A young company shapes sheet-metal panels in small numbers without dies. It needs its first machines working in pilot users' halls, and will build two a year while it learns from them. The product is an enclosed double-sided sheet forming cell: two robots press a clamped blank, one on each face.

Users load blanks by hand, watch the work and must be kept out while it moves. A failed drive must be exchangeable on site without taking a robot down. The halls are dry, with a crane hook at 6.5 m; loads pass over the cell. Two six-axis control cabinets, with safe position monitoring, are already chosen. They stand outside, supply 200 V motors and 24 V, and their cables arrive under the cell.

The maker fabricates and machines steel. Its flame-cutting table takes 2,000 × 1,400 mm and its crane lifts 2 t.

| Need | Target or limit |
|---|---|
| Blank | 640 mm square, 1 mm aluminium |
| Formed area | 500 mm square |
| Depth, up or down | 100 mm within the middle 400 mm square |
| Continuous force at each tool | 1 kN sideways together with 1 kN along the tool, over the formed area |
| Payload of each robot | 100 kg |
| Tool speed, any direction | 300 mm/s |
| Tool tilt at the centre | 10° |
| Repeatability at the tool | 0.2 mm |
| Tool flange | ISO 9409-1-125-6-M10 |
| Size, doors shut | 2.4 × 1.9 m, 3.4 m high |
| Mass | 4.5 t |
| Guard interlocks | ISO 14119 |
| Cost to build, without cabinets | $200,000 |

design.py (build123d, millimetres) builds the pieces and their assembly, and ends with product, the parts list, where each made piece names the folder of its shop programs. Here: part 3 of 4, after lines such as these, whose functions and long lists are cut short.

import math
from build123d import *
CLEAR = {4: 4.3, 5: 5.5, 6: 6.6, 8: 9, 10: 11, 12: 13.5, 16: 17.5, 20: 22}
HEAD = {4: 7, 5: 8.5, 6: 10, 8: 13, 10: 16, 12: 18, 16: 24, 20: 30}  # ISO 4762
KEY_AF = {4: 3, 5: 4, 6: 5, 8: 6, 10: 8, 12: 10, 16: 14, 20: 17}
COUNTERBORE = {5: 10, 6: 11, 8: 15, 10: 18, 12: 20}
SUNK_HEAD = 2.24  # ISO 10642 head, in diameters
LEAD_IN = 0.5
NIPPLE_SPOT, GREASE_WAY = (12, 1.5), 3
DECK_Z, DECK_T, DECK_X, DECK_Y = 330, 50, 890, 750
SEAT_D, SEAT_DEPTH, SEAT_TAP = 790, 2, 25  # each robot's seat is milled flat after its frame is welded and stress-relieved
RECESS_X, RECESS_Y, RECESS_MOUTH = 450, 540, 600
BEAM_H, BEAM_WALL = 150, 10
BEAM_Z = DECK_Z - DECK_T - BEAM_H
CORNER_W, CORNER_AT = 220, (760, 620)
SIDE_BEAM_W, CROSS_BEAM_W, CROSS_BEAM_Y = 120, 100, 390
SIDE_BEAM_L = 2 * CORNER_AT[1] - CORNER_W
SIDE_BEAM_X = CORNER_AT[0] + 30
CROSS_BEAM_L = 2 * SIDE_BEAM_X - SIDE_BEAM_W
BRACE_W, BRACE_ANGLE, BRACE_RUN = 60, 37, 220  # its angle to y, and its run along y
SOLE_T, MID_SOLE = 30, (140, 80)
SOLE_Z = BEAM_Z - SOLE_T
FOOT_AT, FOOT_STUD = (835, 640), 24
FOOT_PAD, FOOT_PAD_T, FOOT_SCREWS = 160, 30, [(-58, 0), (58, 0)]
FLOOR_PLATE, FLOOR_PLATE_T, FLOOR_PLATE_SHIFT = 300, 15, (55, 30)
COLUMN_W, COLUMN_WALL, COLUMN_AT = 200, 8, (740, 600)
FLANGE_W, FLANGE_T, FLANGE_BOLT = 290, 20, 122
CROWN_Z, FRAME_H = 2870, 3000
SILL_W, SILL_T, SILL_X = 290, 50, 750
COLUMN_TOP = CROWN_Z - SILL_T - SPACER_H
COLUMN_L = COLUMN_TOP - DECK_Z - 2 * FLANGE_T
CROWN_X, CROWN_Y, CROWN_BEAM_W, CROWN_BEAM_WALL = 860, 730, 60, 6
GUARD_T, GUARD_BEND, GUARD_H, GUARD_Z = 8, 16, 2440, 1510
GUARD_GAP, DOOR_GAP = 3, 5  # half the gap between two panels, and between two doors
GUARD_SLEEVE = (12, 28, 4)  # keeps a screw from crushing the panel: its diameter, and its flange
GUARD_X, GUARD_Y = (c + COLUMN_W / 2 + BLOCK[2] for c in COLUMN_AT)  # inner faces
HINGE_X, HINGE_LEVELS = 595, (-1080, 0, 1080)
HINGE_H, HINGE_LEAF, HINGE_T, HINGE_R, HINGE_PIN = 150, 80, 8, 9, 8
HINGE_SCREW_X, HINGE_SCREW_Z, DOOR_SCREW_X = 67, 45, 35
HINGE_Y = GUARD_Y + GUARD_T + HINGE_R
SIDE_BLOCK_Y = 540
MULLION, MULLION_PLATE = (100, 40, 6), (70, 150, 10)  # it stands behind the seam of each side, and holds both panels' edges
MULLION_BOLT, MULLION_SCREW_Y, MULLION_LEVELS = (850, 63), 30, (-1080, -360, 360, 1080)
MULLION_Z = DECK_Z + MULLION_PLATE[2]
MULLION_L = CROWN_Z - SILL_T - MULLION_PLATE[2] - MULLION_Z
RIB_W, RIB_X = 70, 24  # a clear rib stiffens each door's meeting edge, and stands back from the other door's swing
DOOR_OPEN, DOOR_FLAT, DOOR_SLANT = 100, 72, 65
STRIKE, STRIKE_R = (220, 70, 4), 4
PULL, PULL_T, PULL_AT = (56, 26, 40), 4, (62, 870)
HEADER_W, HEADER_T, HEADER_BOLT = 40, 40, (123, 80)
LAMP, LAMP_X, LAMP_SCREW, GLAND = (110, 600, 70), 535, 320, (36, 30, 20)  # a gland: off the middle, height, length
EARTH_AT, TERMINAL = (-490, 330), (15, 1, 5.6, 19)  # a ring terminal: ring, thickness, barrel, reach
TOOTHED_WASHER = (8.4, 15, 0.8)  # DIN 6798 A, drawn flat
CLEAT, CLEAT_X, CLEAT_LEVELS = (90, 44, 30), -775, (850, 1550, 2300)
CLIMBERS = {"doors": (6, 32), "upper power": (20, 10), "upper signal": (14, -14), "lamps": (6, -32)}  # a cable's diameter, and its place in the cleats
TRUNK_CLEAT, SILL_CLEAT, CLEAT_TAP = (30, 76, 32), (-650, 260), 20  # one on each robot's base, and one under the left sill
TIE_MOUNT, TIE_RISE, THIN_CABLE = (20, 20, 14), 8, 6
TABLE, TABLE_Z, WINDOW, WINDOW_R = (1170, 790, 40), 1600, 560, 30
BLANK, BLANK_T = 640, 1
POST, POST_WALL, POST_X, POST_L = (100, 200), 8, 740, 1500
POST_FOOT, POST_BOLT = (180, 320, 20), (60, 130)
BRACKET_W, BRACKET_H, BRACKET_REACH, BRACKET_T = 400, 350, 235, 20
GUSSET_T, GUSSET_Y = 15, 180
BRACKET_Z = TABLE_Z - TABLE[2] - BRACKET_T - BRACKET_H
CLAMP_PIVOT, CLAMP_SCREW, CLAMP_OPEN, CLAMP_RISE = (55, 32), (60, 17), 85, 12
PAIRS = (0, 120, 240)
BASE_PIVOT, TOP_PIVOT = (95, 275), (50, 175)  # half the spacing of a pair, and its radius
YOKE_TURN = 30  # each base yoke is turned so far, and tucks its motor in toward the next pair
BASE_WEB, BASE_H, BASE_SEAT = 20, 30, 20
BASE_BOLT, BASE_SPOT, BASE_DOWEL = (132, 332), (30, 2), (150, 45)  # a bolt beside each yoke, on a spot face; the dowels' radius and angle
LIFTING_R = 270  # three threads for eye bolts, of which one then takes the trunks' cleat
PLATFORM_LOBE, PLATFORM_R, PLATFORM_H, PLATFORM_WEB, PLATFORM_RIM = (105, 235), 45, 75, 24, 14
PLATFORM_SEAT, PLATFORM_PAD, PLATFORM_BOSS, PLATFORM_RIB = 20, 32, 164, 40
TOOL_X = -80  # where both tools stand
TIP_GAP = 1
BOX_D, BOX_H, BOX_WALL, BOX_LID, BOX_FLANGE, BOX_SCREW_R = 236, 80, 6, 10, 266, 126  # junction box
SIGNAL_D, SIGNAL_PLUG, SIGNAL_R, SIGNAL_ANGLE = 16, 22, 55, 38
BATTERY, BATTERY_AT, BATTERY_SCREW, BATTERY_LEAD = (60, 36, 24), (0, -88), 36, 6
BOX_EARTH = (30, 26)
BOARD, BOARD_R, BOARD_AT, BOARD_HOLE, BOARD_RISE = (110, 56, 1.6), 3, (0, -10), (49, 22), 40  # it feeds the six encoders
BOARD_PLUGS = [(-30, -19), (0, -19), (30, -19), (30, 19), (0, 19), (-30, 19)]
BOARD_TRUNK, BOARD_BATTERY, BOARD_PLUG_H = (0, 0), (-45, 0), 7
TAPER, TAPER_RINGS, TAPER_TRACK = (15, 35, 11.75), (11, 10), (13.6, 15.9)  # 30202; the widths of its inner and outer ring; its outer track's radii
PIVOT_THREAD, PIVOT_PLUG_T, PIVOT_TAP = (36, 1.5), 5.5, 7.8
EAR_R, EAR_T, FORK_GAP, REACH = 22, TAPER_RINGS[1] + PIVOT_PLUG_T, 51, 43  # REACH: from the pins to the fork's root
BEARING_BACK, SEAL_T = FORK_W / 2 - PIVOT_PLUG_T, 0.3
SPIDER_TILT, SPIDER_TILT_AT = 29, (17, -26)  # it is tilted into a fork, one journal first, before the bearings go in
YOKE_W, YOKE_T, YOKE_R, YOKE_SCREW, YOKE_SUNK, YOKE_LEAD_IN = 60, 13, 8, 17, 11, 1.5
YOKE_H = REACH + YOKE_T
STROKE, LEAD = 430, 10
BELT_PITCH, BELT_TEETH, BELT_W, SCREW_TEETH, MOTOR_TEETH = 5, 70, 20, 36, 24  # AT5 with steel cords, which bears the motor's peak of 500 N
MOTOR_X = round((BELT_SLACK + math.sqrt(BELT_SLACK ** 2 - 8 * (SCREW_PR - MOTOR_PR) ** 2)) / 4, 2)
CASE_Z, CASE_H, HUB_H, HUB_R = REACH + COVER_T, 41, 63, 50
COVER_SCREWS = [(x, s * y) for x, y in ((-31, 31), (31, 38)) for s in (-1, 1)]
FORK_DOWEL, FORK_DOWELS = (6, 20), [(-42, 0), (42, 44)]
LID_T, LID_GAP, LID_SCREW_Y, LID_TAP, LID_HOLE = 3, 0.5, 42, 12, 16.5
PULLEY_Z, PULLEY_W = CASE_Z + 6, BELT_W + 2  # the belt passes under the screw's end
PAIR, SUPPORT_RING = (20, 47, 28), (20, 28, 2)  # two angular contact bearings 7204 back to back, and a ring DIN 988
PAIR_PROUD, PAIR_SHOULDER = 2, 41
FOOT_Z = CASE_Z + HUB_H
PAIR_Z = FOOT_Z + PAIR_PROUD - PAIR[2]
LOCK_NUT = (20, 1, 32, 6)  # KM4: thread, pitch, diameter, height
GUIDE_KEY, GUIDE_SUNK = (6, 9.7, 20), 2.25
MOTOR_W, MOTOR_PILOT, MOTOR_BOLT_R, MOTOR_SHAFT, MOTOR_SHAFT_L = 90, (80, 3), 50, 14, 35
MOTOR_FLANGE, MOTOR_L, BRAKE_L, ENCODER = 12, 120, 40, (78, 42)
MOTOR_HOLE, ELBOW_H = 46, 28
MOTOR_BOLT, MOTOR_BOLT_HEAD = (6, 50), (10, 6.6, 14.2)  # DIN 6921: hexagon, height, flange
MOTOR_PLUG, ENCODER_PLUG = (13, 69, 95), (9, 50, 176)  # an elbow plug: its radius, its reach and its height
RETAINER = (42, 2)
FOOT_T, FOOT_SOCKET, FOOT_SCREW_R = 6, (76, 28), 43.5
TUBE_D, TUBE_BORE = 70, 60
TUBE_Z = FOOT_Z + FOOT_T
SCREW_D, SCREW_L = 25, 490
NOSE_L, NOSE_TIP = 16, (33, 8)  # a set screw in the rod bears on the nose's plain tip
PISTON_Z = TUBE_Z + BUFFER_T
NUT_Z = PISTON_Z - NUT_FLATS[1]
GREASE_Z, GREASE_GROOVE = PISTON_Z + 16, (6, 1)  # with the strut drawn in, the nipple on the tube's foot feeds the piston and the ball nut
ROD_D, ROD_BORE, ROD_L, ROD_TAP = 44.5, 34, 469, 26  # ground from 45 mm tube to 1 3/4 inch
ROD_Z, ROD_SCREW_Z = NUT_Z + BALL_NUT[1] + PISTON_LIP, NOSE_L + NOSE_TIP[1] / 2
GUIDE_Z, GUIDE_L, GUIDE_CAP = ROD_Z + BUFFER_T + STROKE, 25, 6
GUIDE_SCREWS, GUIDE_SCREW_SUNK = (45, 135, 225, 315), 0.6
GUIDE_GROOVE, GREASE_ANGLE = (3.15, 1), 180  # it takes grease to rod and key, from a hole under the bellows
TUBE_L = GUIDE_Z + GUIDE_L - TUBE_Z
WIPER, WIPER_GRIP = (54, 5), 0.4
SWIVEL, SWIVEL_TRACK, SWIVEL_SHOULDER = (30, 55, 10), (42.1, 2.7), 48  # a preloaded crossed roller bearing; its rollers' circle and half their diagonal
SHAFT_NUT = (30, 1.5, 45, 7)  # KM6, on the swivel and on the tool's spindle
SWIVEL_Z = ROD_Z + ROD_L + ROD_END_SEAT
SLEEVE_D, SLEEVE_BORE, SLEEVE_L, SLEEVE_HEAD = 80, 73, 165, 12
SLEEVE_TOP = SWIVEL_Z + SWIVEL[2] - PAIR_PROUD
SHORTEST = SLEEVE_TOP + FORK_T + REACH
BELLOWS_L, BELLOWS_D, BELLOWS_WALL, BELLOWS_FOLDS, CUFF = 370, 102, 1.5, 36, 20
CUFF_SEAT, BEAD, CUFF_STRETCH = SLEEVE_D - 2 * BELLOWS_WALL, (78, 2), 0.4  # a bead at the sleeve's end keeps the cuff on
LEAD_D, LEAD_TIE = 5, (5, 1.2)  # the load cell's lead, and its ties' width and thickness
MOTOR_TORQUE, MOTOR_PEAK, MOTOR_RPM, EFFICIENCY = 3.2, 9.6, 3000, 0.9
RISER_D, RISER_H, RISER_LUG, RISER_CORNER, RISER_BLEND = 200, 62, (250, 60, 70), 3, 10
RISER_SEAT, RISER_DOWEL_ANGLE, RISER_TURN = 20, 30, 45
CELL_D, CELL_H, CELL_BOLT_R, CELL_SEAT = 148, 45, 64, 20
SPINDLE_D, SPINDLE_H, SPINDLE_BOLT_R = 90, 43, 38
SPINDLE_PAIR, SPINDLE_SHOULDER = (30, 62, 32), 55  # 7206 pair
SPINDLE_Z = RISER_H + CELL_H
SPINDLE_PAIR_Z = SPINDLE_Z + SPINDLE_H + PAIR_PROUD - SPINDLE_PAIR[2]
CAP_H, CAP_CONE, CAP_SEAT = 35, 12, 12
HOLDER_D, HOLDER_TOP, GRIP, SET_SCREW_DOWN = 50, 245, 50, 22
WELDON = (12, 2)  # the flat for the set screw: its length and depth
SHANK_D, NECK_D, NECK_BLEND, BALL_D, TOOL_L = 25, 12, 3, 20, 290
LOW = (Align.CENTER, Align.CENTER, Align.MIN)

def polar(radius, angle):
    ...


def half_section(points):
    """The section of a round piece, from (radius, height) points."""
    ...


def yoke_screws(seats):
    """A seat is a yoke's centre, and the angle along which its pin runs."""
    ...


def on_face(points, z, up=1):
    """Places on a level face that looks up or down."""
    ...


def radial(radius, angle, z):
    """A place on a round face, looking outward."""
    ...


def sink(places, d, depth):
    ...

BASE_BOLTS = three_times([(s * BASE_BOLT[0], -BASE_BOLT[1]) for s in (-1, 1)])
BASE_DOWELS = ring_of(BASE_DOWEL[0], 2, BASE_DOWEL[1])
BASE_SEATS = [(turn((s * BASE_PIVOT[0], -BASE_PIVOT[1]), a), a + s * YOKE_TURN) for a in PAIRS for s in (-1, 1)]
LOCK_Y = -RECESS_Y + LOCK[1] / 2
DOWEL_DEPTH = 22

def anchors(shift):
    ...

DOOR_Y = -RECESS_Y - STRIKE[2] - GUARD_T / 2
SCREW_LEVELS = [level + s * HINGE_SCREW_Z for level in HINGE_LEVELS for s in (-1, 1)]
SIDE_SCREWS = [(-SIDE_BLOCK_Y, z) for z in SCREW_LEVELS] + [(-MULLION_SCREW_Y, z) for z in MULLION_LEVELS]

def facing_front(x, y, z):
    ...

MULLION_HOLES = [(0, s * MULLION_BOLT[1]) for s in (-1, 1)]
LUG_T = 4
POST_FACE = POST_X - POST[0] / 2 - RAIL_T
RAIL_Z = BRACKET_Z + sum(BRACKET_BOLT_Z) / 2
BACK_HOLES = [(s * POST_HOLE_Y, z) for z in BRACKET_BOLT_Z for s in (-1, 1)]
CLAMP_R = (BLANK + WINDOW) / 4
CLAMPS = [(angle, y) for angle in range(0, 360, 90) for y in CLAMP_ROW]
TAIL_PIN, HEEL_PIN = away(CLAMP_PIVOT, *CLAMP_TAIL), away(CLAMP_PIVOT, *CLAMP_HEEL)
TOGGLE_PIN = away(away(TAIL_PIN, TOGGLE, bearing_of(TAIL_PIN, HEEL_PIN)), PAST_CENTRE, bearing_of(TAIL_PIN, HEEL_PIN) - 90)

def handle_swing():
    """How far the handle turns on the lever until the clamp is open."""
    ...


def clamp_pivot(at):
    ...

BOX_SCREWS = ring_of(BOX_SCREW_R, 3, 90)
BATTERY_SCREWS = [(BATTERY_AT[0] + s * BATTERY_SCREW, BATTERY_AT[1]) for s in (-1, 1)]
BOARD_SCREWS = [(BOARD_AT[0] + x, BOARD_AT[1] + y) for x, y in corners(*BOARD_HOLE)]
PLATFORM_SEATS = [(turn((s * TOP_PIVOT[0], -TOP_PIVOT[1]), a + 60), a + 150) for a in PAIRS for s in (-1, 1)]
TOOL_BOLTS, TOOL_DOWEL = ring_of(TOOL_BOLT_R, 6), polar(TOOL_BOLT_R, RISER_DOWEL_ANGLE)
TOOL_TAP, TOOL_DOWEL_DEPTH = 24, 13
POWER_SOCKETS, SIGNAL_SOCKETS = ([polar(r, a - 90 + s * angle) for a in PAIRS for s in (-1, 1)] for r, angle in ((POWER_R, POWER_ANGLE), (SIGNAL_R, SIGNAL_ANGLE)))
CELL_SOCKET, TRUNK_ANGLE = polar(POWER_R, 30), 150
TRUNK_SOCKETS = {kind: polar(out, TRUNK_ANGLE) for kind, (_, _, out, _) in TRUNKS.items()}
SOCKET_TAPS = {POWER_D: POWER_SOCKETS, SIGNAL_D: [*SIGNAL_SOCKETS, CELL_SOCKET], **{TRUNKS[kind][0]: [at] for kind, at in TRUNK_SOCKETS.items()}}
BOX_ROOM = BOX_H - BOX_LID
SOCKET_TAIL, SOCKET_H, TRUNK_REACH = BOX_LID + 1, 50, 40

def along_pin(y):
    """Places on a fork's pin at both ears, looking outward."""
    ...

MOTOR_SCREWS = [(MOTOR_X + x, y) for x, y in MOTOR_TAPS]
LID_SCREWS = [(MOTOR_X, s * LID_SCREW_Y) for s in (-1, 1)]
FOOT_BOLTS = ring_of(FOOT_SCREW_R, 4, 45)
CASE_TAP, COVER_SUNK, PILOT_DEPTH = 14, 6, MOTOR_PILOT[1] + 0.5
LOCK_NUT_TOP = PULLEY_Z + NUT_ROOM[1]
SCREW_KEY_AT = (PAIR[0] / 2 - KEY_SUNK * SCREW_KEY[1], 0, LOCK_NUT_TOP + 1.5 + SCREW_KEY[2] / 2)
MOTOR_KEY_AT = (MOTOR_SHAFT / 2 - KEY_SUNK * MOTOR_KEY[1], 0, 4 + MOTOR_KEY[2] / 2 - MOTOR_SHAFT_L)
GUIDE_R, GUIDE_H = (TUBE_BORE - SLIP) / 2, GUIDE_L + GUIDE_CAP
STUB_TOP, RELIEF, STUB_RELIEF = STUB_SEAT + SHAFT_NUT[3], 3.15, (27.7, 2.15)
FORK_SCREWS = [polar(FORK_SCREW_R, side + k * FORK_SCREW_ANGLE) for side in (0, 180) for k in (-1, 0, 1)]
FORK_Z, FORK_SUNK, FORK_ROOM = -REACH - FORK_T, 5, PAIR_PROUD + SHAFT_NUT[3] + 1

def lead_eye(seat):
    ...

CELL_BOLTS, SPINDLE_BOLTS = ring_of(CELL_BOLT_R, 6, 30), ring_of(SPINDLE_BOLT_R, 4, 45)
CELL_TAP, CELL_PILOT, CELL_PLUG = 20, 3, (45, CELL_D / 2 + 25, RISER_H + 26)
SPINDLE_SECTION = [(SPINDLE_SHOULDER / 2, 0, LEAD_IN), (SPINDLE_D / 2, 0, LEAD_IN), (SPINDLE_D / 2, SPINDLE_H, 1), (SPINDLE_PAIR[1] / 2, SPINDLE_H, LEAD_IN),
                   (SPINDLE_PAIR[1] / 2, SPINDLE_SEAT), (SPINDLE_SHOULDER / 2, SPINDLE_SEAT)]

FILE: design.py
CAP_SECTION = [(SPINDLE_PAIR[1] / 2, 0, LEAD_IN), (SPINDLE_D / 2, 0, 1), (SPINDLE_D / 2, CAP_H - CAP_CONE), (HOLDER_D / 2 + 5, CAP_H), (SPINDLE_SHOULDER / 2, CAP_H, LEAD_IN),
               (SPINDLE_SHOULDER / 2, PAIR_PROUD), (SPINDLE_PAIR[1] / 2, PAIR_PROUD)]


def make_spindle_housing():
    with BuildPart() as housing:
        revolve(half_section(SPINDLE_SECTION), Axis.Z)
        sink(on_face(SPINDLE_BOLTS, SPINDLE_H), CLEAR[6], SPINDLE_H)
    return housing.part


def make_spindle_cap():
    with BuildPart() as cap:
        revolve(half_section(CAP_SECTION), Axis.Z)
        sink(on_face(SPINDLE_BOLTS, CAP_H), CLEAR[6], CAP_H)
        sink(on_face(SPINDLE_BOLTS, CAP_H), COUNTERBORE[6], CAP_H - CAP_SEAT)
    return cap.part


HOLDER_END, HOLDER_SEAT, JOURNAL = SPINDLE_PAIR_Z - SHAFT_NUT[3] - 2, SPINDLE_PAIR_Z + SPINDLE_PAIR[2], SPINDLE_PAIR[0] / 2
HOLDER_SECTION = [(0, HOLDER_END), (JOURNAL, HOLDER_END, 1.2), (JOURNAL, SPINDLE_PAIR_Z), (JOURNAL - 1.2, SPINDLE_PAIR_Z), (JOURNAL - 1.2, SPINDLE_PAIR_Z + RELIEF),
                  (JOURNAL, SPINDLE_PAIR_Z + RELIEF), (JOURNAL, HOLDER_SEAT), (JOURNAL + 4, HOLDER_SEAT), (JOURNAL + 4, HOLDER_SEAT + 3), (HOLDER_D / 2, HOLDER_SEAT + 3, LEAD_IN),
                  (HOLDER_D / 2, HOLDER_TOP, 4), (SHANK_D / 2, HOLDER_TOP, LEAD_IN), (SHANK_D / 2, HOLDER_TOP - GRIP), (0, HOLDER_TOP - GRIP)]


def make_tool_holder():
    with BuildPart() as holder:
        revolve(half_section(HOLDER_SECTION), Axis.Z)
        sink([radial(HOLDER_D / 2, 0, HOLDER_TOP - SET_SCREW_DOWN)], 8, HOLDER_D / 2)
    return holder.part


SHANK_R, BALL_Z = (SHANK_D - 0.02) / 2, TOOL_L - BALL_D / 2
NECK_Z = BALL_Z - math.sqrt(BALL_D ** 2 - NECK_D ** 2) / 2
STYLUS_SECTION = [(0, HOLDER_TOP - GRIP), (SHANK_R, HOLDER_TOP - GRIP, 1), (SHANK_R, HOLDER_TOP + 3), (NECK_D / 2, NECK_Z), (0, NECK_Z)]


def make_stylus():
    with BuildPart() as stylus:
        revolve(half_section(STYLUS_SECTION), Axis.Z)
        with Locations((0, 0, BALL_Z)):
            Sphere(BALL_D / 2)
        fillet(stylus.edges().filter_by_position(Axis.Z, NECK_Z - 0.1, NECK_Z + 0.1), NECK_BLEND)
        with Locations(radial(SHANK_R - WELDON[1], 0, HOLDER_TOP - SET_SCREW_DOWN)):
            Box(WELDON[0], SHANK_D, SHANK_D, align=LOW, mode=Mode.SUBTRACT)
    return stylus.part


# ================================================================ standard screws: the head bears on z = 0
def socket_screw(kind, d, length):
    r = d / 2
    shank = [(0, -length), (r, -length, 0.1 * d)]
    head, socket = {"ISO4762": ([(r, 0), (HEAD[d] / 2, 0), (HEAD[d] / 2, d, 0.08 * d), (0, d)], (d, KEY_AF[d])),
                    "ISO7380": ([(r, 0), (0.875 * d, 0), (0.875 * d, 0.1 * d), (0.7 * d, 0.38 * d), (0.38 * d, 0.55 * d), (0, 0.55 * d)], (0.55 * d, 0.625 * d)),
                    "ISO10642": ([(r, -r * (SUNK_HEAD - 1)), (r * SUNK_HEAD, 0), (0, 0)], (0, 0.6 * d)),
                    "ISO4026": ([(r, 0), (0, 0)], (0, r))}[kind]
    with BuildPart() as screw:
        revolve(half_section(shank + head), Axis.Z)
        with BuildSketch(Plane.XY.offset(socket[0])):
            RegularPolygon(socket[1] / 2, 6, major_radius=False)
        extrude(amount=-0.4 * d, mode=Mode.SUBTRACT)
    return screw.part


# ================================================================ where each copy goes, on which body, and in what order
PLACES, BODIES = {}, {"frame": []}
JOINS, JOINTS, STOPS, LOOPS, COUPLES, DRIVES, SPRINGS, CABLES = ([] for _ in range(8))
X, Y, Z = Vector(1, 0, 0), Vector(0, 1, 0), Vector(0, 0, 1)


def point(place, x=0, y=0, z=0):
    return [round(v, 4) for v in (place * Pos(x, y, z)).position]


def heading(place, way):
    return [round(v, 6) for v in (place * Pos(way)).position - place.position]


def lay(piece, body, *places):
    """Notes copies of a piece, and gives their names."""
    first = len(PLACES.setdefault(piece, []))
    PLACES[piece] += places
    names = [f"{piece}-{first + k + 1}" for k in range(len(places))]
    BODIES.setdefault(body, []).extend(names)
    return names


def join(how, host, *guests):
    JOINS.extend([guest, host, how] for guest in guests)


def hinge(name, on, moves, place, axis=Z, **more):
    JOINTS.append({"name": name, "type": "hinge", "on": on, "moves": moves, "at": point(place), "axis": heading(place, axis), **more})


def cable(d, *through, finish="black rubber"):
    CABLES.append({"d": d, "finish": finish, "through": [[body, point(place), heading(place, way)] for body, place, way in through]})


class Bench:
    """An assembly in the making: its steps, with places and ways given in its own frame."""

    def __init__(self, frame=Location(), body="frame", steps=None):
        self.frame, self.body, self.steps = frame, body, [] if steps is None else steps

    def lay(self, piece, *places, body=None):
        return lay(piece, body or self.body, *[self.frame * p for p in places or [Location()]])

    def step(self, names, way=Z, travel=60):
        moves = {"path": [heading(self.frame, move) for move in way]} if isinstance(way, list) else {"from": heading(self.frame, way), "travel": travel}
        self.steps.append({"put": list(names), **(moves if self.steps else {})})
        return names

    def put(self, piece, *places, way=Z, travel=60, body=None):
        return self.step(self.lay(piece, *places, body=body), way, travel)

    def screw(self, piece, *places, body=None):
        """Screws that all go in along the same axis."""
        return self.put(piece, *places, way=Vector(heading(places[0], Z)), travel=SCREWS[piece][2] + 45, body=body)

    def singly(self, piece, places, path):
        """One copy at a time; path gives the moves from its place outward."""
        return [self.put(piece, place, way=path(place.position))[0] for place in places]

    def group(self, name, bench):
        self.steps.append({"group": name, "steps": bench.steps})
        return [f"@{name}"]

    def take(self, name, bench, way=Z, travel=60):
        self.step(self.group(name, bench), way, travel)

    def tilt_in(self, names, fork):
        """A spider enters a fork, whose pin runs along y and whose root lies below."""
        moves = [2 * Z, Vector(0, *polar(30, 140)), 30 * Z]
        self.steps.append({"put": names, "turn": {"at": point(fork, 0, *SPIDER_TILT_AT), "axis": heading(fork, X), "angle": -SPIDER_TILT},
                           "path": [heading(fork, move) for move in moves]})


SCREWS = {"Yoke screw": ("ISO4762", 10, 20), "Riser screw": ("ISO4762", 10, 40), "Housing screw": ("ISO4762", 6, 18),
          "Fork screw": ("ISO4762", 5, 20), "Cover screw": ("ISO7380", 5, 12), "Rod screw": ("ISO4026", 5, 5),
          "Bush screw": ("ISO10642", 5, 10), "Box screw": ("ISO4762", 6, 16), "Base screw": ("ISO4762", 16, 50),
          "Load cell screw": ("ISO4762", 8, 35), "Spindle screw": ("ISO4762", 6, 65), "Set screw": ("ISO4026", 8, 12),
          "Foot screw": ("ISO4762", 12, 35), "Column screw": ("ISO4762", 20, 50), "Crown screw": ("ISO4762", 20, 130),
          "Post screw": ("ISO4762", 16, 45), "Bracket screw": ("ISO4762", 16, 40), "Table screw": ("ISO4762", 12, 45),
          "Header screw": ("ISO4762", 12, 60), "Lock screw": ("ISO4762", 5, 40), "Guard screw": ("ISO7380", 8, 25),
          "Hinge screw": ("ISO7380", 8, 30), "Door screw": ("ISO7380", 8, 20), "Board screw": ("ISO4762", 4, 50),
          "Cleat screw": ("ISO4762", 10, 45), "Earth screw": ("ISO4762", 8, 10)}
# Every screw, nut and bearing plug of the robots, and the threads at both ends of each rod, go in with threadlocker


def up(z):
    return Pos(0, 0, z)


# ---------------------------------------------------------------- the two robots' geometry
TOP_PIVOT_DOWN = PLATFORM_SEAT + YOKE_H
BASE_PIVOT_Z = BASE_SEAT + YOKE_H
BLANK_Z = TABLE_Z + BLANK_T / 2
TIP_CLEAR = BLANK_T / 2 + TIP_GAP
ROBOTS = {"lower": (up(DECK_Z - SEAT_DEPTH), Pos(TOOL_X, 0, BLANK_Z - TIP_CLEAR - TOOL_L)),
          "upper": (up(CROWN_Z + SEAT_DEPTH) * Rot(0, 180, 0), Pos(TOOL_X, 0, BLANK_Z + TIP_CLEAR + TOOL_L) * Rot(0, 180, 0))}  # base, platform
LEGS = [(a, side) for a in PAIRS for side in (-1, 1)]


def yoke_places(base, platform, angle, side):
    return (base * Rot(0, 0, angle) * Pos(side * BASE_PIVOT[0], -BASE_PIVOT[1], BASE_PIVOT_Z) * Rot(0, 0, 90 + side * YOKE_TURN),
            platform * Rot(0, 0, angle + side * 60) * Pos(-side * TOP_PIVOT[0], -TOP_PIVOT[1], -TOP_PIVOT_DOWN) * Rot(0, 180, 0))


def strut_length(base, platform, angle, side):
    low, top = yoke_places(base, platform, angle, side)
    return (top.position - low.position).length


def strut_frames(low, top, side):
    """Frames of the lower cross, the housing, the top fork and the top cross: y is the fork's pin, a cross's x the yoke's."""
    along = (top.position - low.position).normalized()
    frames = []
    for yoke, pin in ((low, -side * Vector(heading(low, Y))), (top, Vector(heading(top, Y)))):
        y = along.cross(pin).normalized()
        frames += [Plane(yoke.position, pin, pin.cross(y)).location, Plane(yoke.position, y.cross(along), along).location]
    return frames[0], frames[1], frames[3], frames[2]


def cross_joint(bench, name, fork, fork_place, cross, cross_body, yoke_piece, yoke_place, yoke_body, rise, greased):
    """A spider goes into its yoke, and with it into a fork that it leaves upward (1) or downward (-1); every place is in the cell's frame."""
    aside, here = Bench(body=yoke_body), Bench(body=bench.body, steps=bench.steps)

    def bearings(at, host, place, nipple=None):
        # both bearings of a pin are pressed in before either plug, so that an anvil reaches the far journal's end through the open ear
        seats = [(side, place * seat, Vector(heading(place * seat, Z))) for side, seat in zip((-1, 1), along_pin(BEARING_BACK))]
        for _, seat, way in seats:
            at.put("Sealing ring", seat, way=way, travel=25, body=cross_body)
            outer, inner = at.step(at.lay("Taper outer ring", seat) + at.lay("Taper inner ring", seat, body=cross_body), way, 25)
            join("press", host, outer)
            join("press", spider, inner)
        for side, seat, way in seats:
            at.put("Nipple plug" if side == nipple else "Bearing plug", seat, way=way, travel=15)
            if side == nipple:
                at.put("Grease nipple", seat * up(PIVOT_PLUG_T), way=way, travel=15)

    yoke, = aside.put(yoke_piece, yoke_place)
    spider, = aside.lay("Spider", cross, body=cross_body)
    aside.tilt_in([spider], cross * Rot(0, 0, 90) * Rot(0, 90 + 90 * rise, 0))
    bearings(aside, yoke, yoke_place, greased)
    here.tilt_in(here.group(name, aside), cross * Rot(0, 90 - 90 * rise, 0))
    bearings(here, fork, fork_place)


def bellows_foot(length):
    return length - SHORTEST + SLEEVE_TOP - SLEEVE_L - BELLOWS_L


LEAD_LEG = 3  # the load cell's lead follows this strut


def lead_ties(case, fork, length):
    """Where the lead is tied to the tube and to the sleeve."""
    return case * up(bellows_foot(length) - CUFF) * Rot(0, 0, 90), fork * up(2 * CUFF + SLEEVE_TOP - SLEEVE_L - SHORTEST) * Rot(0, 0, 90)

def build_strut(name, low, top, side, platform, closes_loop, carries_lead):
    low_cross, case, fork, top_cross = strut_frames(low, top, side)
    length = (top.position - low.position).length
    out = length - SHORTEST
    body = {part: f"{name} {part}" for part in ("lower cross", "housing", "screw", "rotor", "rod", "fork", "top cross")}
    strut = Bench(case, body["housing"])

    housing, = strut.put("Drive housing", up(CASE_Z))
    strut.put("Bearing shim", up(PAIR_Z))
    strut.step(strut.lay("Bearing outer ring", up(PAIR_Z)) + strut.lay("Bearing inner ring", up(PAIR_Z), body=body["screw"]))
    tube = Bench(case, body["housing"])
    flange, outer = tube.put("Tube flange", up(FOOT_Z)) + tube.put("Outer tube", up(TUBE_Z))
    join("weld", flange, outer)  # TIG fillet
    strut.take(f"{name} tube", tube)
    strut.screw("Housing screw", *on_face(FOOT_BOLTS, TUBE_Z))
    strut.put("Grease nipple", radial(FOOT_SOCKET[0] / 2 - NIPPLE_SPOT[1], GREASE_ANGLE, GREASE_Z), way=-X, travel=30)
    lower_buffer, = strut.put("Lower buffer", up(TUBE_Z), travel=TUBE_L + 10)
    join("press", outer, lower_buffer)

    ram = Bench(case * up(out), body["rod"])
    screw, nut = ram.step(ram.lay("Ball screw", up(-out), body=body["screw"]) + ram.lay("Ball nut", up(NUT_Z)))
    piston, = ram.put("Piston", up(PISTON_Z), travel=SCREW_L)
    rod, = ram.put("Rod", up(ROD_Z), travel=SCREW_L)
    ram.screw("Rod screw", radial(NOSE_TIP[0] / 2 + SCREWS["Rod screw"][2], GREASE_ANGLE, ROD_Z + ROD_SCREW_Z))
    upper_buffer, = ram.put("Upper buffer", up(ROD_Z), travel=ROD_L + 10)
    join("press", rod, upper_buffer)
    strut.take(f"{name} ram", ram, travel=GUIDE_Z)
    guide = Bench(case * up(GUIDE_Z), body["housing"])
    bush, = guide.put("Guide bush")
    guide.put("Guide key", radial(ROD_D / 2 - GUIDE_SUNK, 0, GUIDE_L / 2), way=X, travel=20)
    join("press", bush, *guide.put("Wiper", up(GUIDE_H - WIPER[1])))
    strut.take(f"{name} guide", guide, travel=out + 60)
    for a in GUIDE_SCREWS:
        strut.screw("Bush screw", radial(TUBE_D / 2 - GUIDE_SCREW_SUNK, a, GUIDE_Z + GUIDE_L / 2))

    strut.put("Support ring", up(PAIR_Z - SUPPORT_RING[2]), way=-Z, body=body["screw"])
    strut.put("Screw key", Pos(SCREW_KEY_AT), way=[4.2 * X, -60 * Z], body=body["screw"])
    big, = strut.put("Screw pulley", up(PULLEY_Z), way=-Z, body=body["screw"])
    strut.put("Lock nut", up(LOCK_NUT_TOP - LOCK_NUT[3]), way=-Z, body=body["screw"])
    seat = Pos(MOTOR_X, 0, CASE_Z + CASE_H) * Rot(0, 0, side * 90)  # the plugs look inward
    motor = Bench(case * seat, body["housing"])
    stator, rotor, *_ = motor.step(motor.lay("Motor stator") + motor.lay("Motor rotor", body=body["rotor"]) + motor.lay("Motor brake") + motor.lay("Motor encoder"))
    motor.put("Motor key", Pos(MOTOR_KEY_AT), way=X, travel=10, body=body["rotor"])
    small, = motor.put("Motor pulley", up(-MOTOR_SHAFT_L), way=-Z, body=body["rotor"])
    strut.take(f"{name} motor", motor)
    belt, = strut.put("Belt", up(PULLEY_Z + (PULLEY_W - BELT_W) / 2), way=-Z)
    strut.put("Pulley flange", Pos(MOTOR_X, 0, PULLEY_Z - RETAINER[1]), way=-Z, body=body["rotor"])
    strut.screw("Cover screw", *on_face([(MOTOR_X, 0)], PULLEY_Z - RETAINER[1], -1), body=body["rotor"])
    strut.put("Motor bolt", *on_face(MOTOR_SCREWS, CASE_Z, -1), way=-Z, travel=2 * MOTOR_BOLT[1])
    strut.put("Belt cover", up(CASE_Z - LID_T), way=-Z)
    strut.screw("Cover screw", *on_face(LID_SCREWS, CASE_Z - LID_T, -1))
    join("press", housing, *strut.put("Fork dowel", *on_face(FORK_DOWELS, CASE_Z - FORK_DOWEL[1] / 2), way=-Z))
    lower_fork, = strut.put("Lower fork", way=-Z)
    strut.screw("Housing screw", *on_face(COVER_SCREWS, REACH + COVER_SUNK, -1))

    bellows_z, cuff_z, ties = bellows_foot(length), SLEEVE_TOP - SLEEVE_L, lead_ties(case, fork, length)
    if carries_lead:
        join("tie", outer, *strut.put("Tube tie", case.inverse() * ties[0], travel=length))
    strut.put("Swivel pin", up(out + ROD_Z + ROD_L), body=body["rod"])
    lower_band, = strut.put("Lower band clamp", up(bellows_z + CUFF / 2), travel=length)
    head = Bench(fork * up(-SHORTEST), body["fork"], strut.steps)
    bellows, cuff = strut.step(strut.lay("Bellows", up(bellows_z)) + head.lay("Bellows cuff", up(cuff_z)), travel=length)
    upper_band, = head.put("Upper band clamp", up(cuff_z + (BEAD[1] + CUFF) / 2), travel=SLEEVE_L + 40)
    sleeve, = head.put("Swivel sleeve", up(SLEEVE_TOP), travel=SLEEVE_L + 40)
    join("clamp", bellows, outer, lower_band)
    join("clamp", cuff, sleeve, upper_band)
    if carries_lead:
        join("tie", sleeve, *head.put("Sleeve tie", head.frame.inverse() * ties[1], travel=SLEEVE_L))
    head.put("Swivel shim", up(SWIVEL_Z))
    head.step(head.lay("Swivel outer ring", up(SWIVEL_Z)) + head.lay("Swivel inner ring", up(SWIVEL_Z), body=body["rod"]))
    head.put("Shaft nut", *on_face([(0, 0)], SWIVEL_Z + SWIVEL[2] + SHAFT_NUT[3], -1), body=body["rod"])
    top_fork, = head.put("Top fork", up(SHORTEST))
    head.screw("Fork screw", *on_face(FORK_SCREWS, SHORTEST - REACH - FORK_SUNK))
    # the upper nipple looks to the platform's middle, the lower one away from the motor
    cross_joint(head, f"{name} top joint", top_fork, fork, top_cross, body["top cross"], "Platform yoke", top, platform, 1, 1)
    cross_joint(strut, f"{name} base joint", lower_fork, case, low_cross, body["lower cross"], "Base yoke", low, "frame", -1, side)

    # The pivots have no range of their own: they follow the struts. The controller keeps the six lengths to poses that clear the
    # pivots, the fixture and the guards, so no strut runs its whole stroke while the others stand
    hinge(f"{name} base pin", "frame", body["lower cross"], low_cross, X)
    hinge(f"{name} base trunnion", body["lower cross"], body["housing"], case, Y)
    reach = [round(-out, 2), round(STROKE - out, 2)]
    JOINTS.append({"name": name, "type": "slide", "on": body["housing"], "moves": body["rod"], "at": point(case, z=GUIDE_Z), "axis": heading(case, Z), "range": reach})
    STOPS.extend([{"joint": name, "at": reach[0], "between": [piston, lower_buffer]}, {"joint": name, "at": reach[1], "between": [upper_buffer, bush]}])
    hinge(f"{name} swivel", body["rod"], body["fork"], case * up(out + SWIVEL_Z + SWIVEL[2] / 2))
    hinge(f"{name} top trunnion", body["fork"], body["top cross"], fork, Y)
    if closes_loop:
        LOOPS.extend({"between": [body["top cross"], platform], "at": point(top, y=s * (BEARING_BACK - TAPER_RINGS[1] / 2)), "axis": heading(top, Y)} for s in (-1, 1))  # at both bearings
    else:
        hinge(f"{name} top pin", body["top cross"], platform, top, Y)
    hinge(f"{name} screw", body["housing"], body["screw"], case * up(PAIR_Z + PAIR[2] / 2))
    hinge(f"{name} rotor", body["housing"], body["rotor"], case * seat * up(MOTOR_FLANGE / 2))
    COUPLES.extend([{"follows": f"{name} screw", "drive": name, "ratio": -360 / LEAD, "between": [screw, nut], "unit": True},
                    {"follows": f"{name} rotor", "drive": f"{name} screw", "between": [small, big], "belt": belt}])
    DRIVES.append({"joint": name, "by": [stator, rotor], "rated": round(MOTOR_TORQUE * THRUST), "peak": round(MOTOR_PEAK * THRUST),
                   "speed": round(MOTOR_RPM / 60 * LEAD * MOTOR_TEETH / SCREW_TEETH), "brake": True})
    # the bellows stretches with the strut
    SPRINGS.append({"copy": bellows, "from": [body["housing"], point(case, z=bellows_z)], "to": [body["fork"], point(case, z=bellows_z + BELLOWS_L)]})
    return strut, case, case * seat, fork


THRUST = SCREW_TEETH / MOTOR_TEETH * 2 * math.pi * EFFICIENCY / (LEAD / 1000)  # N for each N m of the motor


def build_tool(bench, name):
    """Riser, load cell, free-running spindle and stylus, on a platform."""
    spindle = f"{name} spindle"
    pin, = bench.put("Dowel", Pos(*TOOL_DOWEL, -TOOL_DOWEL_DEPTH + 1))
    bench.put("Riser", Rot(0, 0, -RISER_TURN))
    bench.screw("Riser screw", *on_face(TOOL_BOLTS, RISER_SEAT))
    bench.put("Load cell", up(RISER_H))
    bench.screw("Load cell screw", *on_face(CELL_BOLTS, RISER_H + CELL_SEAT))
    bench.put("Spindle housing", up(SPINDLE_Z))
    bench.put("Spindle shim", up(SPINDLE_PAIR_Z))
    shaft = Bench(bench.frame, spindle)
    shaft.put("Tool holder")
    shaft.step(shaft.lay("Spindle outer ring", up(SPINDLE_PAIR_Z), body=bench.body) + shaft.lay("Spindle inner ring", up(SPINDLE_PAIR_Z)), -Z)
    shaft.put("Shaft nut", up(SPINDLE_PAIR_Z - SHAFT_NUT[3]), way=-Z)
    bench.take(spindle, shaft)
    bench.put("Spindle cap", up(SPINDLE_Z + SPINDLE_H), travel=120)
    bench.screw("Spindle screw", *on_face(SPINDLE_BOLTS, SPINDLE_Z + SPINDLE_H + CAP_SEAT))
    bench.put("Stylus", body=spindle)
    bench.screw("Set screw", radial(SHANK_R - WELDON[1] + SCREWS["Set screw"][2], 0, HOLDER_TOP - SET_SCREW_DOWN), body=spindle)
    hinge(spindle, bench.body, spindle, bench.frame * up(SPINDLE_PAIR_Z + SPINDLE_PAIR[2] / 2))
    return pin


BOX_TURN = {"lower": 0, "upper": -120}  # both trunks leave toward the rear left
LOOP_RISE, EARTH_LEAD = 105, "#9bb828 plastic"
SPIRAL_R, SPIRAL_QUARTERS = 63, 14  # the load cell's lead is a spiral cable round the bellows, and pays out the stroke as it draws in
LEAD_MOUNT = Rot(0, 0, CELL_PLUG[0]) * Pos(185, 0)


def box_place(name):
    return ROBOTS[name][0] * Rot(0, 0, BOX_TURN[name]) * up(BASE_H)


def base_cleat(name):
    return box_place(name) * Rot(0, 0, TRUNK_ANGLE) * Pos(LIFTING_R, 0)


def fit_cleat(bench, place):
    """A trunk cleat, at a place in the cell's frame."""
    here = Bench(place, steps=bench.steps)
    here.put("Trunk cleat", travel=30)
    here.put("Cleat screw", up(TRUNK_CLEAT[2]), travel=50)


def fit_mounts(bench, host, *places):
    """Tie mounts, at places in the cell's frame; a cable runs through each along its x."""
    for place in places:
        join("glue", host, *Bench(place, bench.body, bench.steps).put("Tie mount", travel=30))  # two-part acrylic


def wire_robot(name, struts):
    base, platform = ROBOTS[name]
    box, tail, plug = box_place(name), BOX_H - SOCKET_TAIL, BOX_H + SOCKET_H
    for k, (_, motor, _) in enumerate(struts):  # each lead rises in a loop, which lets its strut lean as far as the robot needs
        housing = f"{name} strut {k + 1} housing"
        for d, socket, (_, reach, z) in ((9, POWER_SOCKETS[k], MOTOR_PLUG), (6, SIGNAL_SOCKETS[k], ENCODER_PLUG)):
            end = motor * Pos(reach, 0, z + ELBOW_H)
            x, y, top = (base.inverse() * end).position
            span = Vector(x, y) - Vector(socket)
            over = base * Pos(Vector(x, y, top + LOOP_RISE) - span / 2)
            cable(d, ("frame", base * Pos(*socket, BASE_H + plug), Z), (housing, over, span.normalized()), (housing, end, -Z))
    power, signal = (("frame", box * Pos(*socket, tail), -Z) for socket in TRUNK_SOCKETS.values())
    board = box * Pos(*BOARD_AT, BOX_ROOM - BOARD_RISE + BOARD_PLUG_H)
    for motor_socket, encoder_socket, header in zip(POWER_SOCKETS, SIGNAL_SOCKETS, BOARD_PLUGS):
        start, end = Vector(TRUNK_SOCKETS["power"]), Vector(motor_socket)
        cable(4, power, ("frame", box * Pos((start + end) / 2) * Pos(-10, 0, tail - 16), (end - start).normalized()), ("frame", box * Pos(*motor_socket, tail), Z))
        cable(3, ("frame", board * Pos(*header), Z), ("frame", box * Pos(*encoder_socket, tail), Z), finish="grey plastic")
    cable(3, power, ("frame", box * Pos(*TRUNK_SOCKETS["power"], tail) * Pos(16, -6, -16), X),
          ("frame", box * earth_place(BOX_EARTH, BOX_ROOM, -1) * Pos(TERMINAL[3], 0, TERMINAL[2] / 2), -X), finish=EARTH_LEAD)
    cable(4, signal, ("frame", board * Pos(*BOARD_TRUNK), -Z), finish="grey plastic")
    cable(3, signal, ("frame", box * Pos(*CELL_SOCKET, tail), Z), finish="grey plastic")
    cable(3, *[("frame", box * Pos(*BATTERY_AT, z), -Z) for z in (BOX_H, BOX_ROOM)], ("frame", board * Pos(*BOARD_BATTERY), -Z), finish="red plastic")
    (case, _, fork), length = struts[LEAD_LEG], strut_length(base, platform, *LEGS[LEAD_LEG])
    housing, head = (f"{name} strut {LEAD_LEG + 1} {body}" for body in ("housing", "fork"))
    low, high = lead_ties(case, fork, length)
    pitch = (BELLOWS_L + CUFF) / SPIRAL_QUARTERS
    spiral = [(housing if 2 * k < SPIRAL_QUARTERS else head, low * Rot(0, 0, 90 * k) * Pos(SPIRAL_R, 0, 1.5 * CUFF + k * pitch), Vector(0, SPIRAL_R * math.pi / 2, pitch).normalized())
              for k in range(1, SPIRAL_QUARTERS)]
    loop = [(housing, low * Pos(x, 0, z), way) for x, z, way in ((150, 60, -X), (105, 0, -Z), (75, -50, -X), (lead_eye(TUBE_D), 0, Z))]
    edge = platform * Rot(0, 0, CELL_PLUG[0]) * Pos(PLATFORM_LOBE[1] + 5, 0, -PLATFORM_H / 2)
    cable(LEAD_D, ("frame", box * Pos(*CELL_SOCKET, plug), Z), *loop, *spiral, (head, high * Pos(lead_eye(SLEEVE_D), 0), Z), (f"{name} platform", edge, Z),
          (f"{name} platform", platform * LEAD_MOUNT * up(TIE_RISE), -X), (f"{name} platform", platform * Rot(0, 0, CELL_PLUG[0]) * Pos(CELL_PLUG[1], 0, CELL_PLUG[2]), -X),
          finish="grey plastic")


def earth_place(at, z, face=1):
    """An earth terminal on a level face, its barrel toward -x."""
    return Pos(*at, z) * (Rot(0, 0, 180) if face > 0 else Rot(0, 180, 0))


def fit_earth(bench, place, path):
    for piece, z in (("Earth terminal", 0), ("Earth washer", TERMINAL[1]), ("Earth screw", TERMINAL[1] + TOOTHED_WASHER[2])):
        bench.singly(piece, [place * up(z)], path)


def build_junction_box(name):
    box, board_z = Bench(box_place(name)), BOX_ROOM - BOARD_RISE - BOARD[2]
    box.put("Junction box")
    box.put("Power socket", *on_face(POWER_SOCKETS, BOX_H))
    box.put("Signal socket", *on_face(SOCKET_TAPS[SIGNAL_D], BOX_H))
    for kind, at in TRUNK_SOCKETS.items():
        box.put(f"{kind.capitalize()} trunk socket", Pos(*at, BOX_H) * Rot(0, 0, TRUNK_ANGLE))
    box.put("Battery box", Pos(*BATTERY_AT, BOX_H))
    box.screw("Box screw", *on_face(BATTERY_SCREWS, BOX_H + BOX_WALL))
    fit_earth(box, earth_place(BOX_EARTH, BOX_ROOM, -1), lambda at: [-(BOX_H + 10) * Z])
    box.put("Board spacer", *on_face(BOARD_SCREWS, BOX_ROOM - BOARD_RISE), way=-Z, travel=BOX_H)
    box.put("Encoder board", Pos(*BOARD_AT, board_z), way=-Z)
    box.screw("Board screw", *on_face(BOARD_SCREWS, board_z, -1))
    return box


def build_robot(name):
    # it is built upright on a stand, which holds the struts at one length and in their places until the platform is on
    base, platform = ROBOTS[name]
    robot, struts = Bench(base), []
    robot.put("Robot base")
    robot.take(f"{name} junction box", build_junction_box(name))
    robot.frame = box_place(name)
    robot.screw("Box screw", *on_face(BOX_SCREWS, BOX_WALL))
    fit_cleat(robot, base_cleat(name))
    robot.frame = base
    for k, (angle, side) in enumerate(LEGS):
        strut, *frames = build_strut(f"{name} strut {k + 1}", *yoke_places(base, platform, angle, side), side, f"{name} platform", k > 0, k == LEAD_LEG)
        robot.take(f"{name} strut {k + 1}", strut, travel=40)
        robot.screw("Yoke screw", *on_face(yoke_screws([BASE_SEATS[k]]), YOKE_SUNK, -1))
        struts.append(frames)
    robot.frame, robot.body = platform, f"{name} platform"
    plate, = robot.put("Platform", travel=100)
    robot.screw("Yoke screw", *on_face(yoke_screws(PLATFORM_SEATS), -YOKE_SUNK))
    join("press", plate, build_tool(robot, name))
    fit_mounts(robot, plate, platform * LEAD_MOUNT)
    wire_robot(name, struts)
    return robot


def bolt_down(bench, name):
    base, platform = ROBOTS[name]
    seat = Bench(base, steps=bench.steps)
    seat.take(f"{name} robot", build_robot(name), travel=100)
    middle = Vector(0.4 * (base.inverse() * platform).position.X, 0, 0)

    def between_the_struts(at):
        return [(230 - at.Z) * Z, middle - Vector(at.X, at.Y), 200 * Z, -1200 * Y]

    def out_from_the_yoke(at):
        return [(SCREWS["Base screw"][2] + 2) * Z, Vector(at.X, at.Y) / 4, 300 * Z]

    join("press", f"Robot base-{list(ROBOTS).index(name) + 1}", *seat.singly("Seat dowel", on_face(BASE_DOWELS, 2 - DOWEL_DEPTH), between_the_struts))
    seat.singly("Base screw", on_face(BASE_BOLTS, BASE_H - BASE_SPOT[1]), out_from_the_yoke)


# ---------------------------------------------------------------- the cell
QUARTERS = [(1, -1), (-1, -1), (-1, 1), (1, 1)]


def guard_frame(sx, sy):
    """Carries a guard from the front right corner into another one, turned over where needed."""
    return up(GUARD_Z) * {(1, -1): Rot(0, 0, 0), (-1, -1): Rot(0, 180, 0), (-1, 1): Rot(0, 0, 180), (1, 1): Rot(180, 0, 0)}[sx, sy]


def lying(start, angle):
    """A tube that lies level from `start`, its depth upright."""
    return Pos(start) * Rot(0, 0, angle) * Rot(90, 0, 0)


def build_base_frame():
    frame, mid = Bench(), BEAM_Z + BEAM_H / 2
    middle, = frame.put("Middle deck", up(DECK_Z))
    front, = frame.put("Front deck", up(DECK_Z))
    rear, = frame.put("Rear deck", up(DECK_Z))
    join("weld", middle, front, rear)  # sealing runs, ground flush; the others are MAG fillets
    join("weld", front, rear)
    half = {-1: front, 1: rear}
    boxes = frame.put("Corner box", *[Pos(sx * CORNER_AT[0], sy * CORNER_AT[1], BEAM_Z) for sx, sy in QUARTERS], way=-Z)
    sides = frame.put("Side beam", *[lying((s * SIDE_BEAM_X, SIDE_BEAM_L / 2, mid), 0) for s in (-1, 1)], way=-Z, travel=160)
    cross = frame.put("Cross beam", *[lying((-CROSS_BEAM_L / 2, s * CROSS_BEAM_Y, mid), 90) for s in (-1, 1)], way=-Z, travel=160)
    brace = lying((CORNER_AT[0] - CORNER_W / 2, -CROSS_BEAM_Y - CROSS_BEAM_W / 2 - BRACE_RUN, 0), BRACE_ANGLE + 180)
    braces = frame.put("Brace", *[up(mid - GUARD_Z) * guard_frame(*q) * brace for q in QUARTERS], way=-Z, travel=160)
    soles = frame.put("Corner sole", *[corner_plate(sx, sy, SOLE_Z, SOLE_T, CORNER_AT) for sx, sy in QUARTERS], way=-Z)
    for (sx, sy), box, strut, sole in zip(QUARTERS, boxes, braces, soles):
        join("weld", box, half[sy], sides[sx > 0], strut, sole)
        join("weld", cross[sy > 0], strut, sides[sx > 0])
    for beam, sole in zip(cross, frame.put("Middle sole", *[Pos(0, s * CROSS_BEAM_Y, SOLE_Z) for s in (-1, 1)], way=-Z)):
        join("weld", beam, middle, sole)
    join("weld", middle, *sides)
    join("weld", front, cross[0], *sides)
    join("weld", rear, cross[1], *sides)
    feet = [corner_plate(sx, sy, 0, FLOOR_PLATE_T, FOOT_AT) for sx, sy in QUARTERS] + [Pos(0, s * CROSS_BEAM_Y) for s in (-1, 1)]
    pads = [Pos(f.position.X, f.position.Y, FLOOR_PLATE_T) for f in feet]
    for k, (place, pad) in enumerate(zip(feet, pads)):
        foot = Bench()
        plate, = foot.put("Corner floor plate" if k < 4 else "Middle floor plate", place)
        holes = [point(place, *at)[:2] for at in anchors(FLOOR_PLATE_SHIFT if k < 4 else (0, 0))]
        join("rests", plate, *foot.put("Floor anchor", *on_face(holes, FLOOR_PLATE_T)))
        foot.step(foot.lay("Levelling foot", pad) + foot.lay("Levelling stud", pad))
        foot.screw("Foot screw", *[pad * p for p in on_face(FOOT_SCREWS, FOOT_PAD_T - 8)])
        foot.put("Foot nut", pad * up(SOLE_Z - FLOOR_PLATE_T - FOOT_STUD / 2))
        frame.take(f"foot {k + 1}", foot, -Z)
    return frame


def corner_plate(sx, sy, z, thickness, at):
    """Carries a flat plate from the corner at +x, +y into another one, turned over where needed."""
    over = {(1, 1): Rot(0, 0, 0), (-1, 1): Rot(0, 180, 0), (-1, -1): Rot(0, 0, 180), (1, -1): Rot(180, 0, 0)}[sx, sy]
    return Pos(sx * at[0], sy * at[1], z + thickness / 2) * over * up(-thickness / 2)


CLEAT_Y, HEADER_Z = COLUMN_AT[1] - COLUMN_W / 2 - CLEAT[1] / 2, COLUMN_TOP - FLANGE_T - HEADER_T


def overhead(x, y, z, angle=0):
    return Pos(x, y, z) * Rot(0, 0, angle) * Rot(180, 0, 0)


# where the cables overhead are held
SILL_CLEAT_PLACE = Pos(*SILL_CLEAT, CROWN_Z - SILL_T) * Rot(0, 180, 0)
COLUMN_MOUNTS = {name: facing_front(CLEAT_X + CLIMBERS[name][1], COLUMN_AT[1] - COLUMN_W / 2, HEADER_Z - 100) * Rot(0, 0, 90) for name in ("doors", "lamps")}
PLATE_MOUNTS = [overhead(k * (LAMP_X - 150), SEAT_D / 2 + 35, CROWN_Z) for k in (-1, 0, 1)]
SILL_MOUNTS = [[overhead(RECESS_MOUTH + 30, s * 180, CROWN_Z - SILL_T, -90) for s in (1, -1)], [overhead(-700, 400, CROWN_Z - SILL_T)]]
HEADER_MOUNTS = [[overhead(RECESS_X - 50, LOCK_Y, HEADER_Z, 180)], [overhead(s * (RECESS_X - 50), -LOCK_Y, HEADER_Z) for s in (-1, 1)]]


def build_column(sx, sy):
    column = Bench(Pos(sx * COLUMN_AT[0], sy * COLUMN_AT[1], DECK_Z))
    tube, = column.put("Column", up(FLANGE_T))
    join("weld", tube, *column.put("Column foot", way=-Z), *column.put("Column head", up(FLANGE_T + COLUMN_L)))
    column.frame = guard_frame(sx, sy)
    join("weld", tube, *column.put("Guard block", *[facing_front(HINGE_X + HINGE_SCREW_X, -GUARD_Y, z) for z in HINGE_LEVELS], way=-Y))
    join("weld", tube, *column.put("Guard block", *[Rot(0, 0, 90) * facing_front(-SIDE_BLOCK_Y, -GUARD_X, z) for z in HINGE_LEVELS], way=X))
    if (sx, sy) == (-1, 1):
        column.frame = Location()
        join("weld", tube, *column.put("Cable cleat", *[Pos(CLEAT_X, CLEAT_Y, z) for z in CLEAT_LEVELS], way=-Y))
        fit_mounts(column, tube, *COLUMN_MOUNTS.values())
    return column


def build_crown():
    # its robot is bolted on while it lies upside down on the floor; the two are turned over and lifted as one
    crown, mid = Bench(), (CROWN_Z + FRAME_H) / 2
    plate, = crown.put("Crown plate", up(CROWN_Z) * Rot(0, 180, 0))
    sills = crown.put("Crown sill", *[Rot(0, 0, a) * Pos(COLUMN_AT[0], 0, CROWN_Z - SILL_T) for a in (0, 180)], way=-Z)
    x, y = CROWN_X - CROWN_BEAM_W / 2, CROWN_Y - CROWN_BEAM_W / 2
    beams = crown.put("Crown beam", *[Rot(0, 0, a) * lying((x, -y, mid), -90) for a in (0, 180)], travel=140)
    sides = crown.put("Crown side beam", *[Rot(0, 0, a) * lying((x, y, mid), 0) for a in (0, 180)], travel=140)
    join("weld", plate, *sills, *beams)
    for sill, side, mounts in zip(sills, sides, SILL_MOUNTS):
        join("weld", side, sill, *beams)
        fit_mounts(crown, sill, *mounts)
    fit_mounts(crown, plate, *PLATE_MOUNTS)
    fit_cleat(crown, SILL_CLEAT_PLACE)
    bolt_down(crown, "upper")
    return crown


def fit_mullion(cell, angle):
    mullion = Bench(Rot(0, 0, angle) * Pos(MULLION_BOLT[0], 0, MULLION_Z))
    tube, = mullion.put("Mullion", Pos(GUARD_X - MULLION[1] / 2 - MULLION_BOLT[0], 0) * Rot(0, 0, 90))
    join("weld", tube, *mullion.put("Mullion plate", up(-MULLION_PLATE[2]), way=-Z), *mullion.put("Mullion plate", up(MULLION_L)))
    here = Bench(mullion.frame, steps=cell.steps)
    here.take(f"mullion {angle}", mullion, X, 100)
    for z, face in ((0, 1), (MULLION_L, -1)):
        here.singly("Door screw", on_face(MULLION_HOLES, z, face), lambda at: [face * 60 * Z, 100 * X])


def build_support(angle):
    """A post with its bracket, at +x before it is turned."""
    post = Bench(Rot(0, 0, angle) * Pos(POST_X, 0, DECK_Z))
    tube, = post.put("Post", up(POST_FOOT[2]))
    join("weld", tube, *post.put("Post foot", way=-Z), *post.put("Post cap", up(POST_FOOT[2] + POST_L)),
         *post.put("Post rail", Pos(POST_FACE - POST_X, 0, RAIL_Z - DECK_Z) * Plane.YZ.location, way=-X))
    bracket = Bench(Rot(0, 0, angle + 180) * Pos(-POST_FACE, 0, BRACKET_Z))
    back, = bracket.put("Bracket back", Plane.YZ.location)
    shelf, = bracket.put("Bracket shelf", up(BRACKET_H))
    gussets = bracket.put("Bracket gusset", *[Pos(BRACKET_T, s * GUSSET_Y + GUSSET_T / 2, BRACKET_H) * Plane.XZ.location for s in (-1, 1)], way=X - Z)
    join("weld", back, shelf, *gussets)
    join("weld", shelf, *gussets)
    post.take(f"bracket {angle}", bracket, -X)
    post.frame = bracket.frame
    post.screw("Bracket screw", *[Pos(0, y) * radial(BRACKET_T, 0, z) for y, z in BACK_HOLES])
    return post


def fit_clamps(cell):
    for k, (angle, y) in enumerate(CLAMPS):
        clamp, name = Bench(Rot(0, 0, angle) * Pos(CLAMP_R, y, TABLE_Z), steps=cell.steps), f"clamp {k + 1}"
        lever, handle, link = (f"{name} {part}" for part in ("lever", "handle", "link"))
        parts = {"Clamp base": "frame", "Clamp handle": handle, "Clamp grip": handle, "Clamp lever": lever, "Clamp pad": lever, "Clamp link": link}
        base, arm, *_ = clamp.step([clamp.lay(piece, body=body)[0] for piece, body in parts.items()])
        clamp.screw("Box screw", *on_face([(CLAMP_SCREW[0], s * CLAMP_SCREW[1]) for s in (-1, 1)], LUG_T))
        hinge(lever, "frame", lever, clamp.frame * clamp_pivot(CLAMP_PIVOT), Y)
        hinge(name, lever, handle, clamp.frame * clamp_pivot(TAIL_PIN), -Y, range=[0, handle_swing()])
        hinge(link, handle, link, clamp.frame * clamp_pivot(TOGGLE_PIN), Y)
        LOOPS.append({"between": [link, "frame"], "at": point(clamp.frame * clamp_pivot(HEEL_PIN)), "axis": heading(clamp.frame, Y)})
        STOPS.extend({"joint": name, "at": at, "between": [arm, base]} for at in (0, handle_swing()))

def fit_guards(cell, header, k, sx, sy):
    guard, name = Bench(guard_frame(sx, sy), steps=cell.steps), f"door {k + 1}"
    panel, = guard.put("Corner guard", way=X - Y, travel=200)
    seats = [Pos(0, y) * radial(GUARD_X + GUARD_T, 0, z) for y, z in SIDE_SCREWS]
    guard.put("Guard sleeve", *seats, way=X)
    guard.screw("Guard screw", *[seat * up(GUARD_SLEEVE[2]) for seat in seats])
    guard.put("Hinge spacer", *[facing_front(HINGE_X + HINGE_SCREW_X, -GUARD_Y, z) for z in SCREW_LEVELS], way=-Y)
    door = Bench(guard.frame, name)
    leaf, = door.put("Door")
    join("glue", leaf, *door.put("Door rib", Pos(RIB_X, DOOR_Y - (GUARD_T + RIB_W) / 2) * Plane.YZ.location, way=-Y))  # clear two-part polyurethane
    strikes = door.put("Strike plate", *[facing_front(STRIKE[0] / 2 + DOOR_GAP, -RECESS_Y, s * (GUARD_H - STRIKE[1]) / 2) for s in (-1, 1)], way=Y)
    join("glue", leaf, *strikes, *door.put("Door pull", Pos(PULL_AT[0], DOOR_Y - GUARD_T / 2, sx * sy * (GUARD_Z - PULL_AT[1])), way=-Y))  # acrylic foam tape
    for z in HINGE_LEVELS:
        fixed, wing = door.step(door.lay("Hinge leaf", Pos(HINGE_X, -HINGE_Y, z), body="frame") + door.lay("Hinge wing", Pos(HINGE_X, -HINGE_Y, z)), -Y)
    seats = [Pos(HINGE_X - DOOR_SCREW_X, -GUARD_Y, z) * Rot(-90, 0, 0) for z in SCREW_LEVELS]
    door.put("Guard sleeve", *seats, way=Y)
    door.screw("Door screw", *[seat * up(GUARD_SLEEVE[2]) for seat in seats])
    guard.take(name, door, -Y, 260)
    guard.screw("Hinge screw", *[facing_front(HINGE_X + HINGE_SCREW_X, -GUARD_Y - GUARD_T - HINGE_T, z) for z in SCREW_LEVELS])
    # the doors of a pair are set back from their hinges, so one opens after the other
    hinge(name, "frame", name, guard.frame * Pos(HINGE_X, -HINGE_Y), range=[0, DOOR_OPEN])
    STOPS.extend([{"joint": name, "at": 0, "between": [strikes[sx * sy < 0], header]}, {"joint": name, "at": DOOR_OPEN, "between": [wing, fixed]}])
    return panel


def outward(at):
    """Straight out of the front or the back."""
    return [Vector(0, math.copysign(DECK_Y + 150, at.Y) - at.Y, 0)]


def down_and_out(drop):
    return lambda at: [-drop * Z, Vector(-0.2 * at.X, 0, 0) * (abs(at.X) > RECESS_MOUTH) + outward(at)[0] / 2, outward(at)[0] / 2]
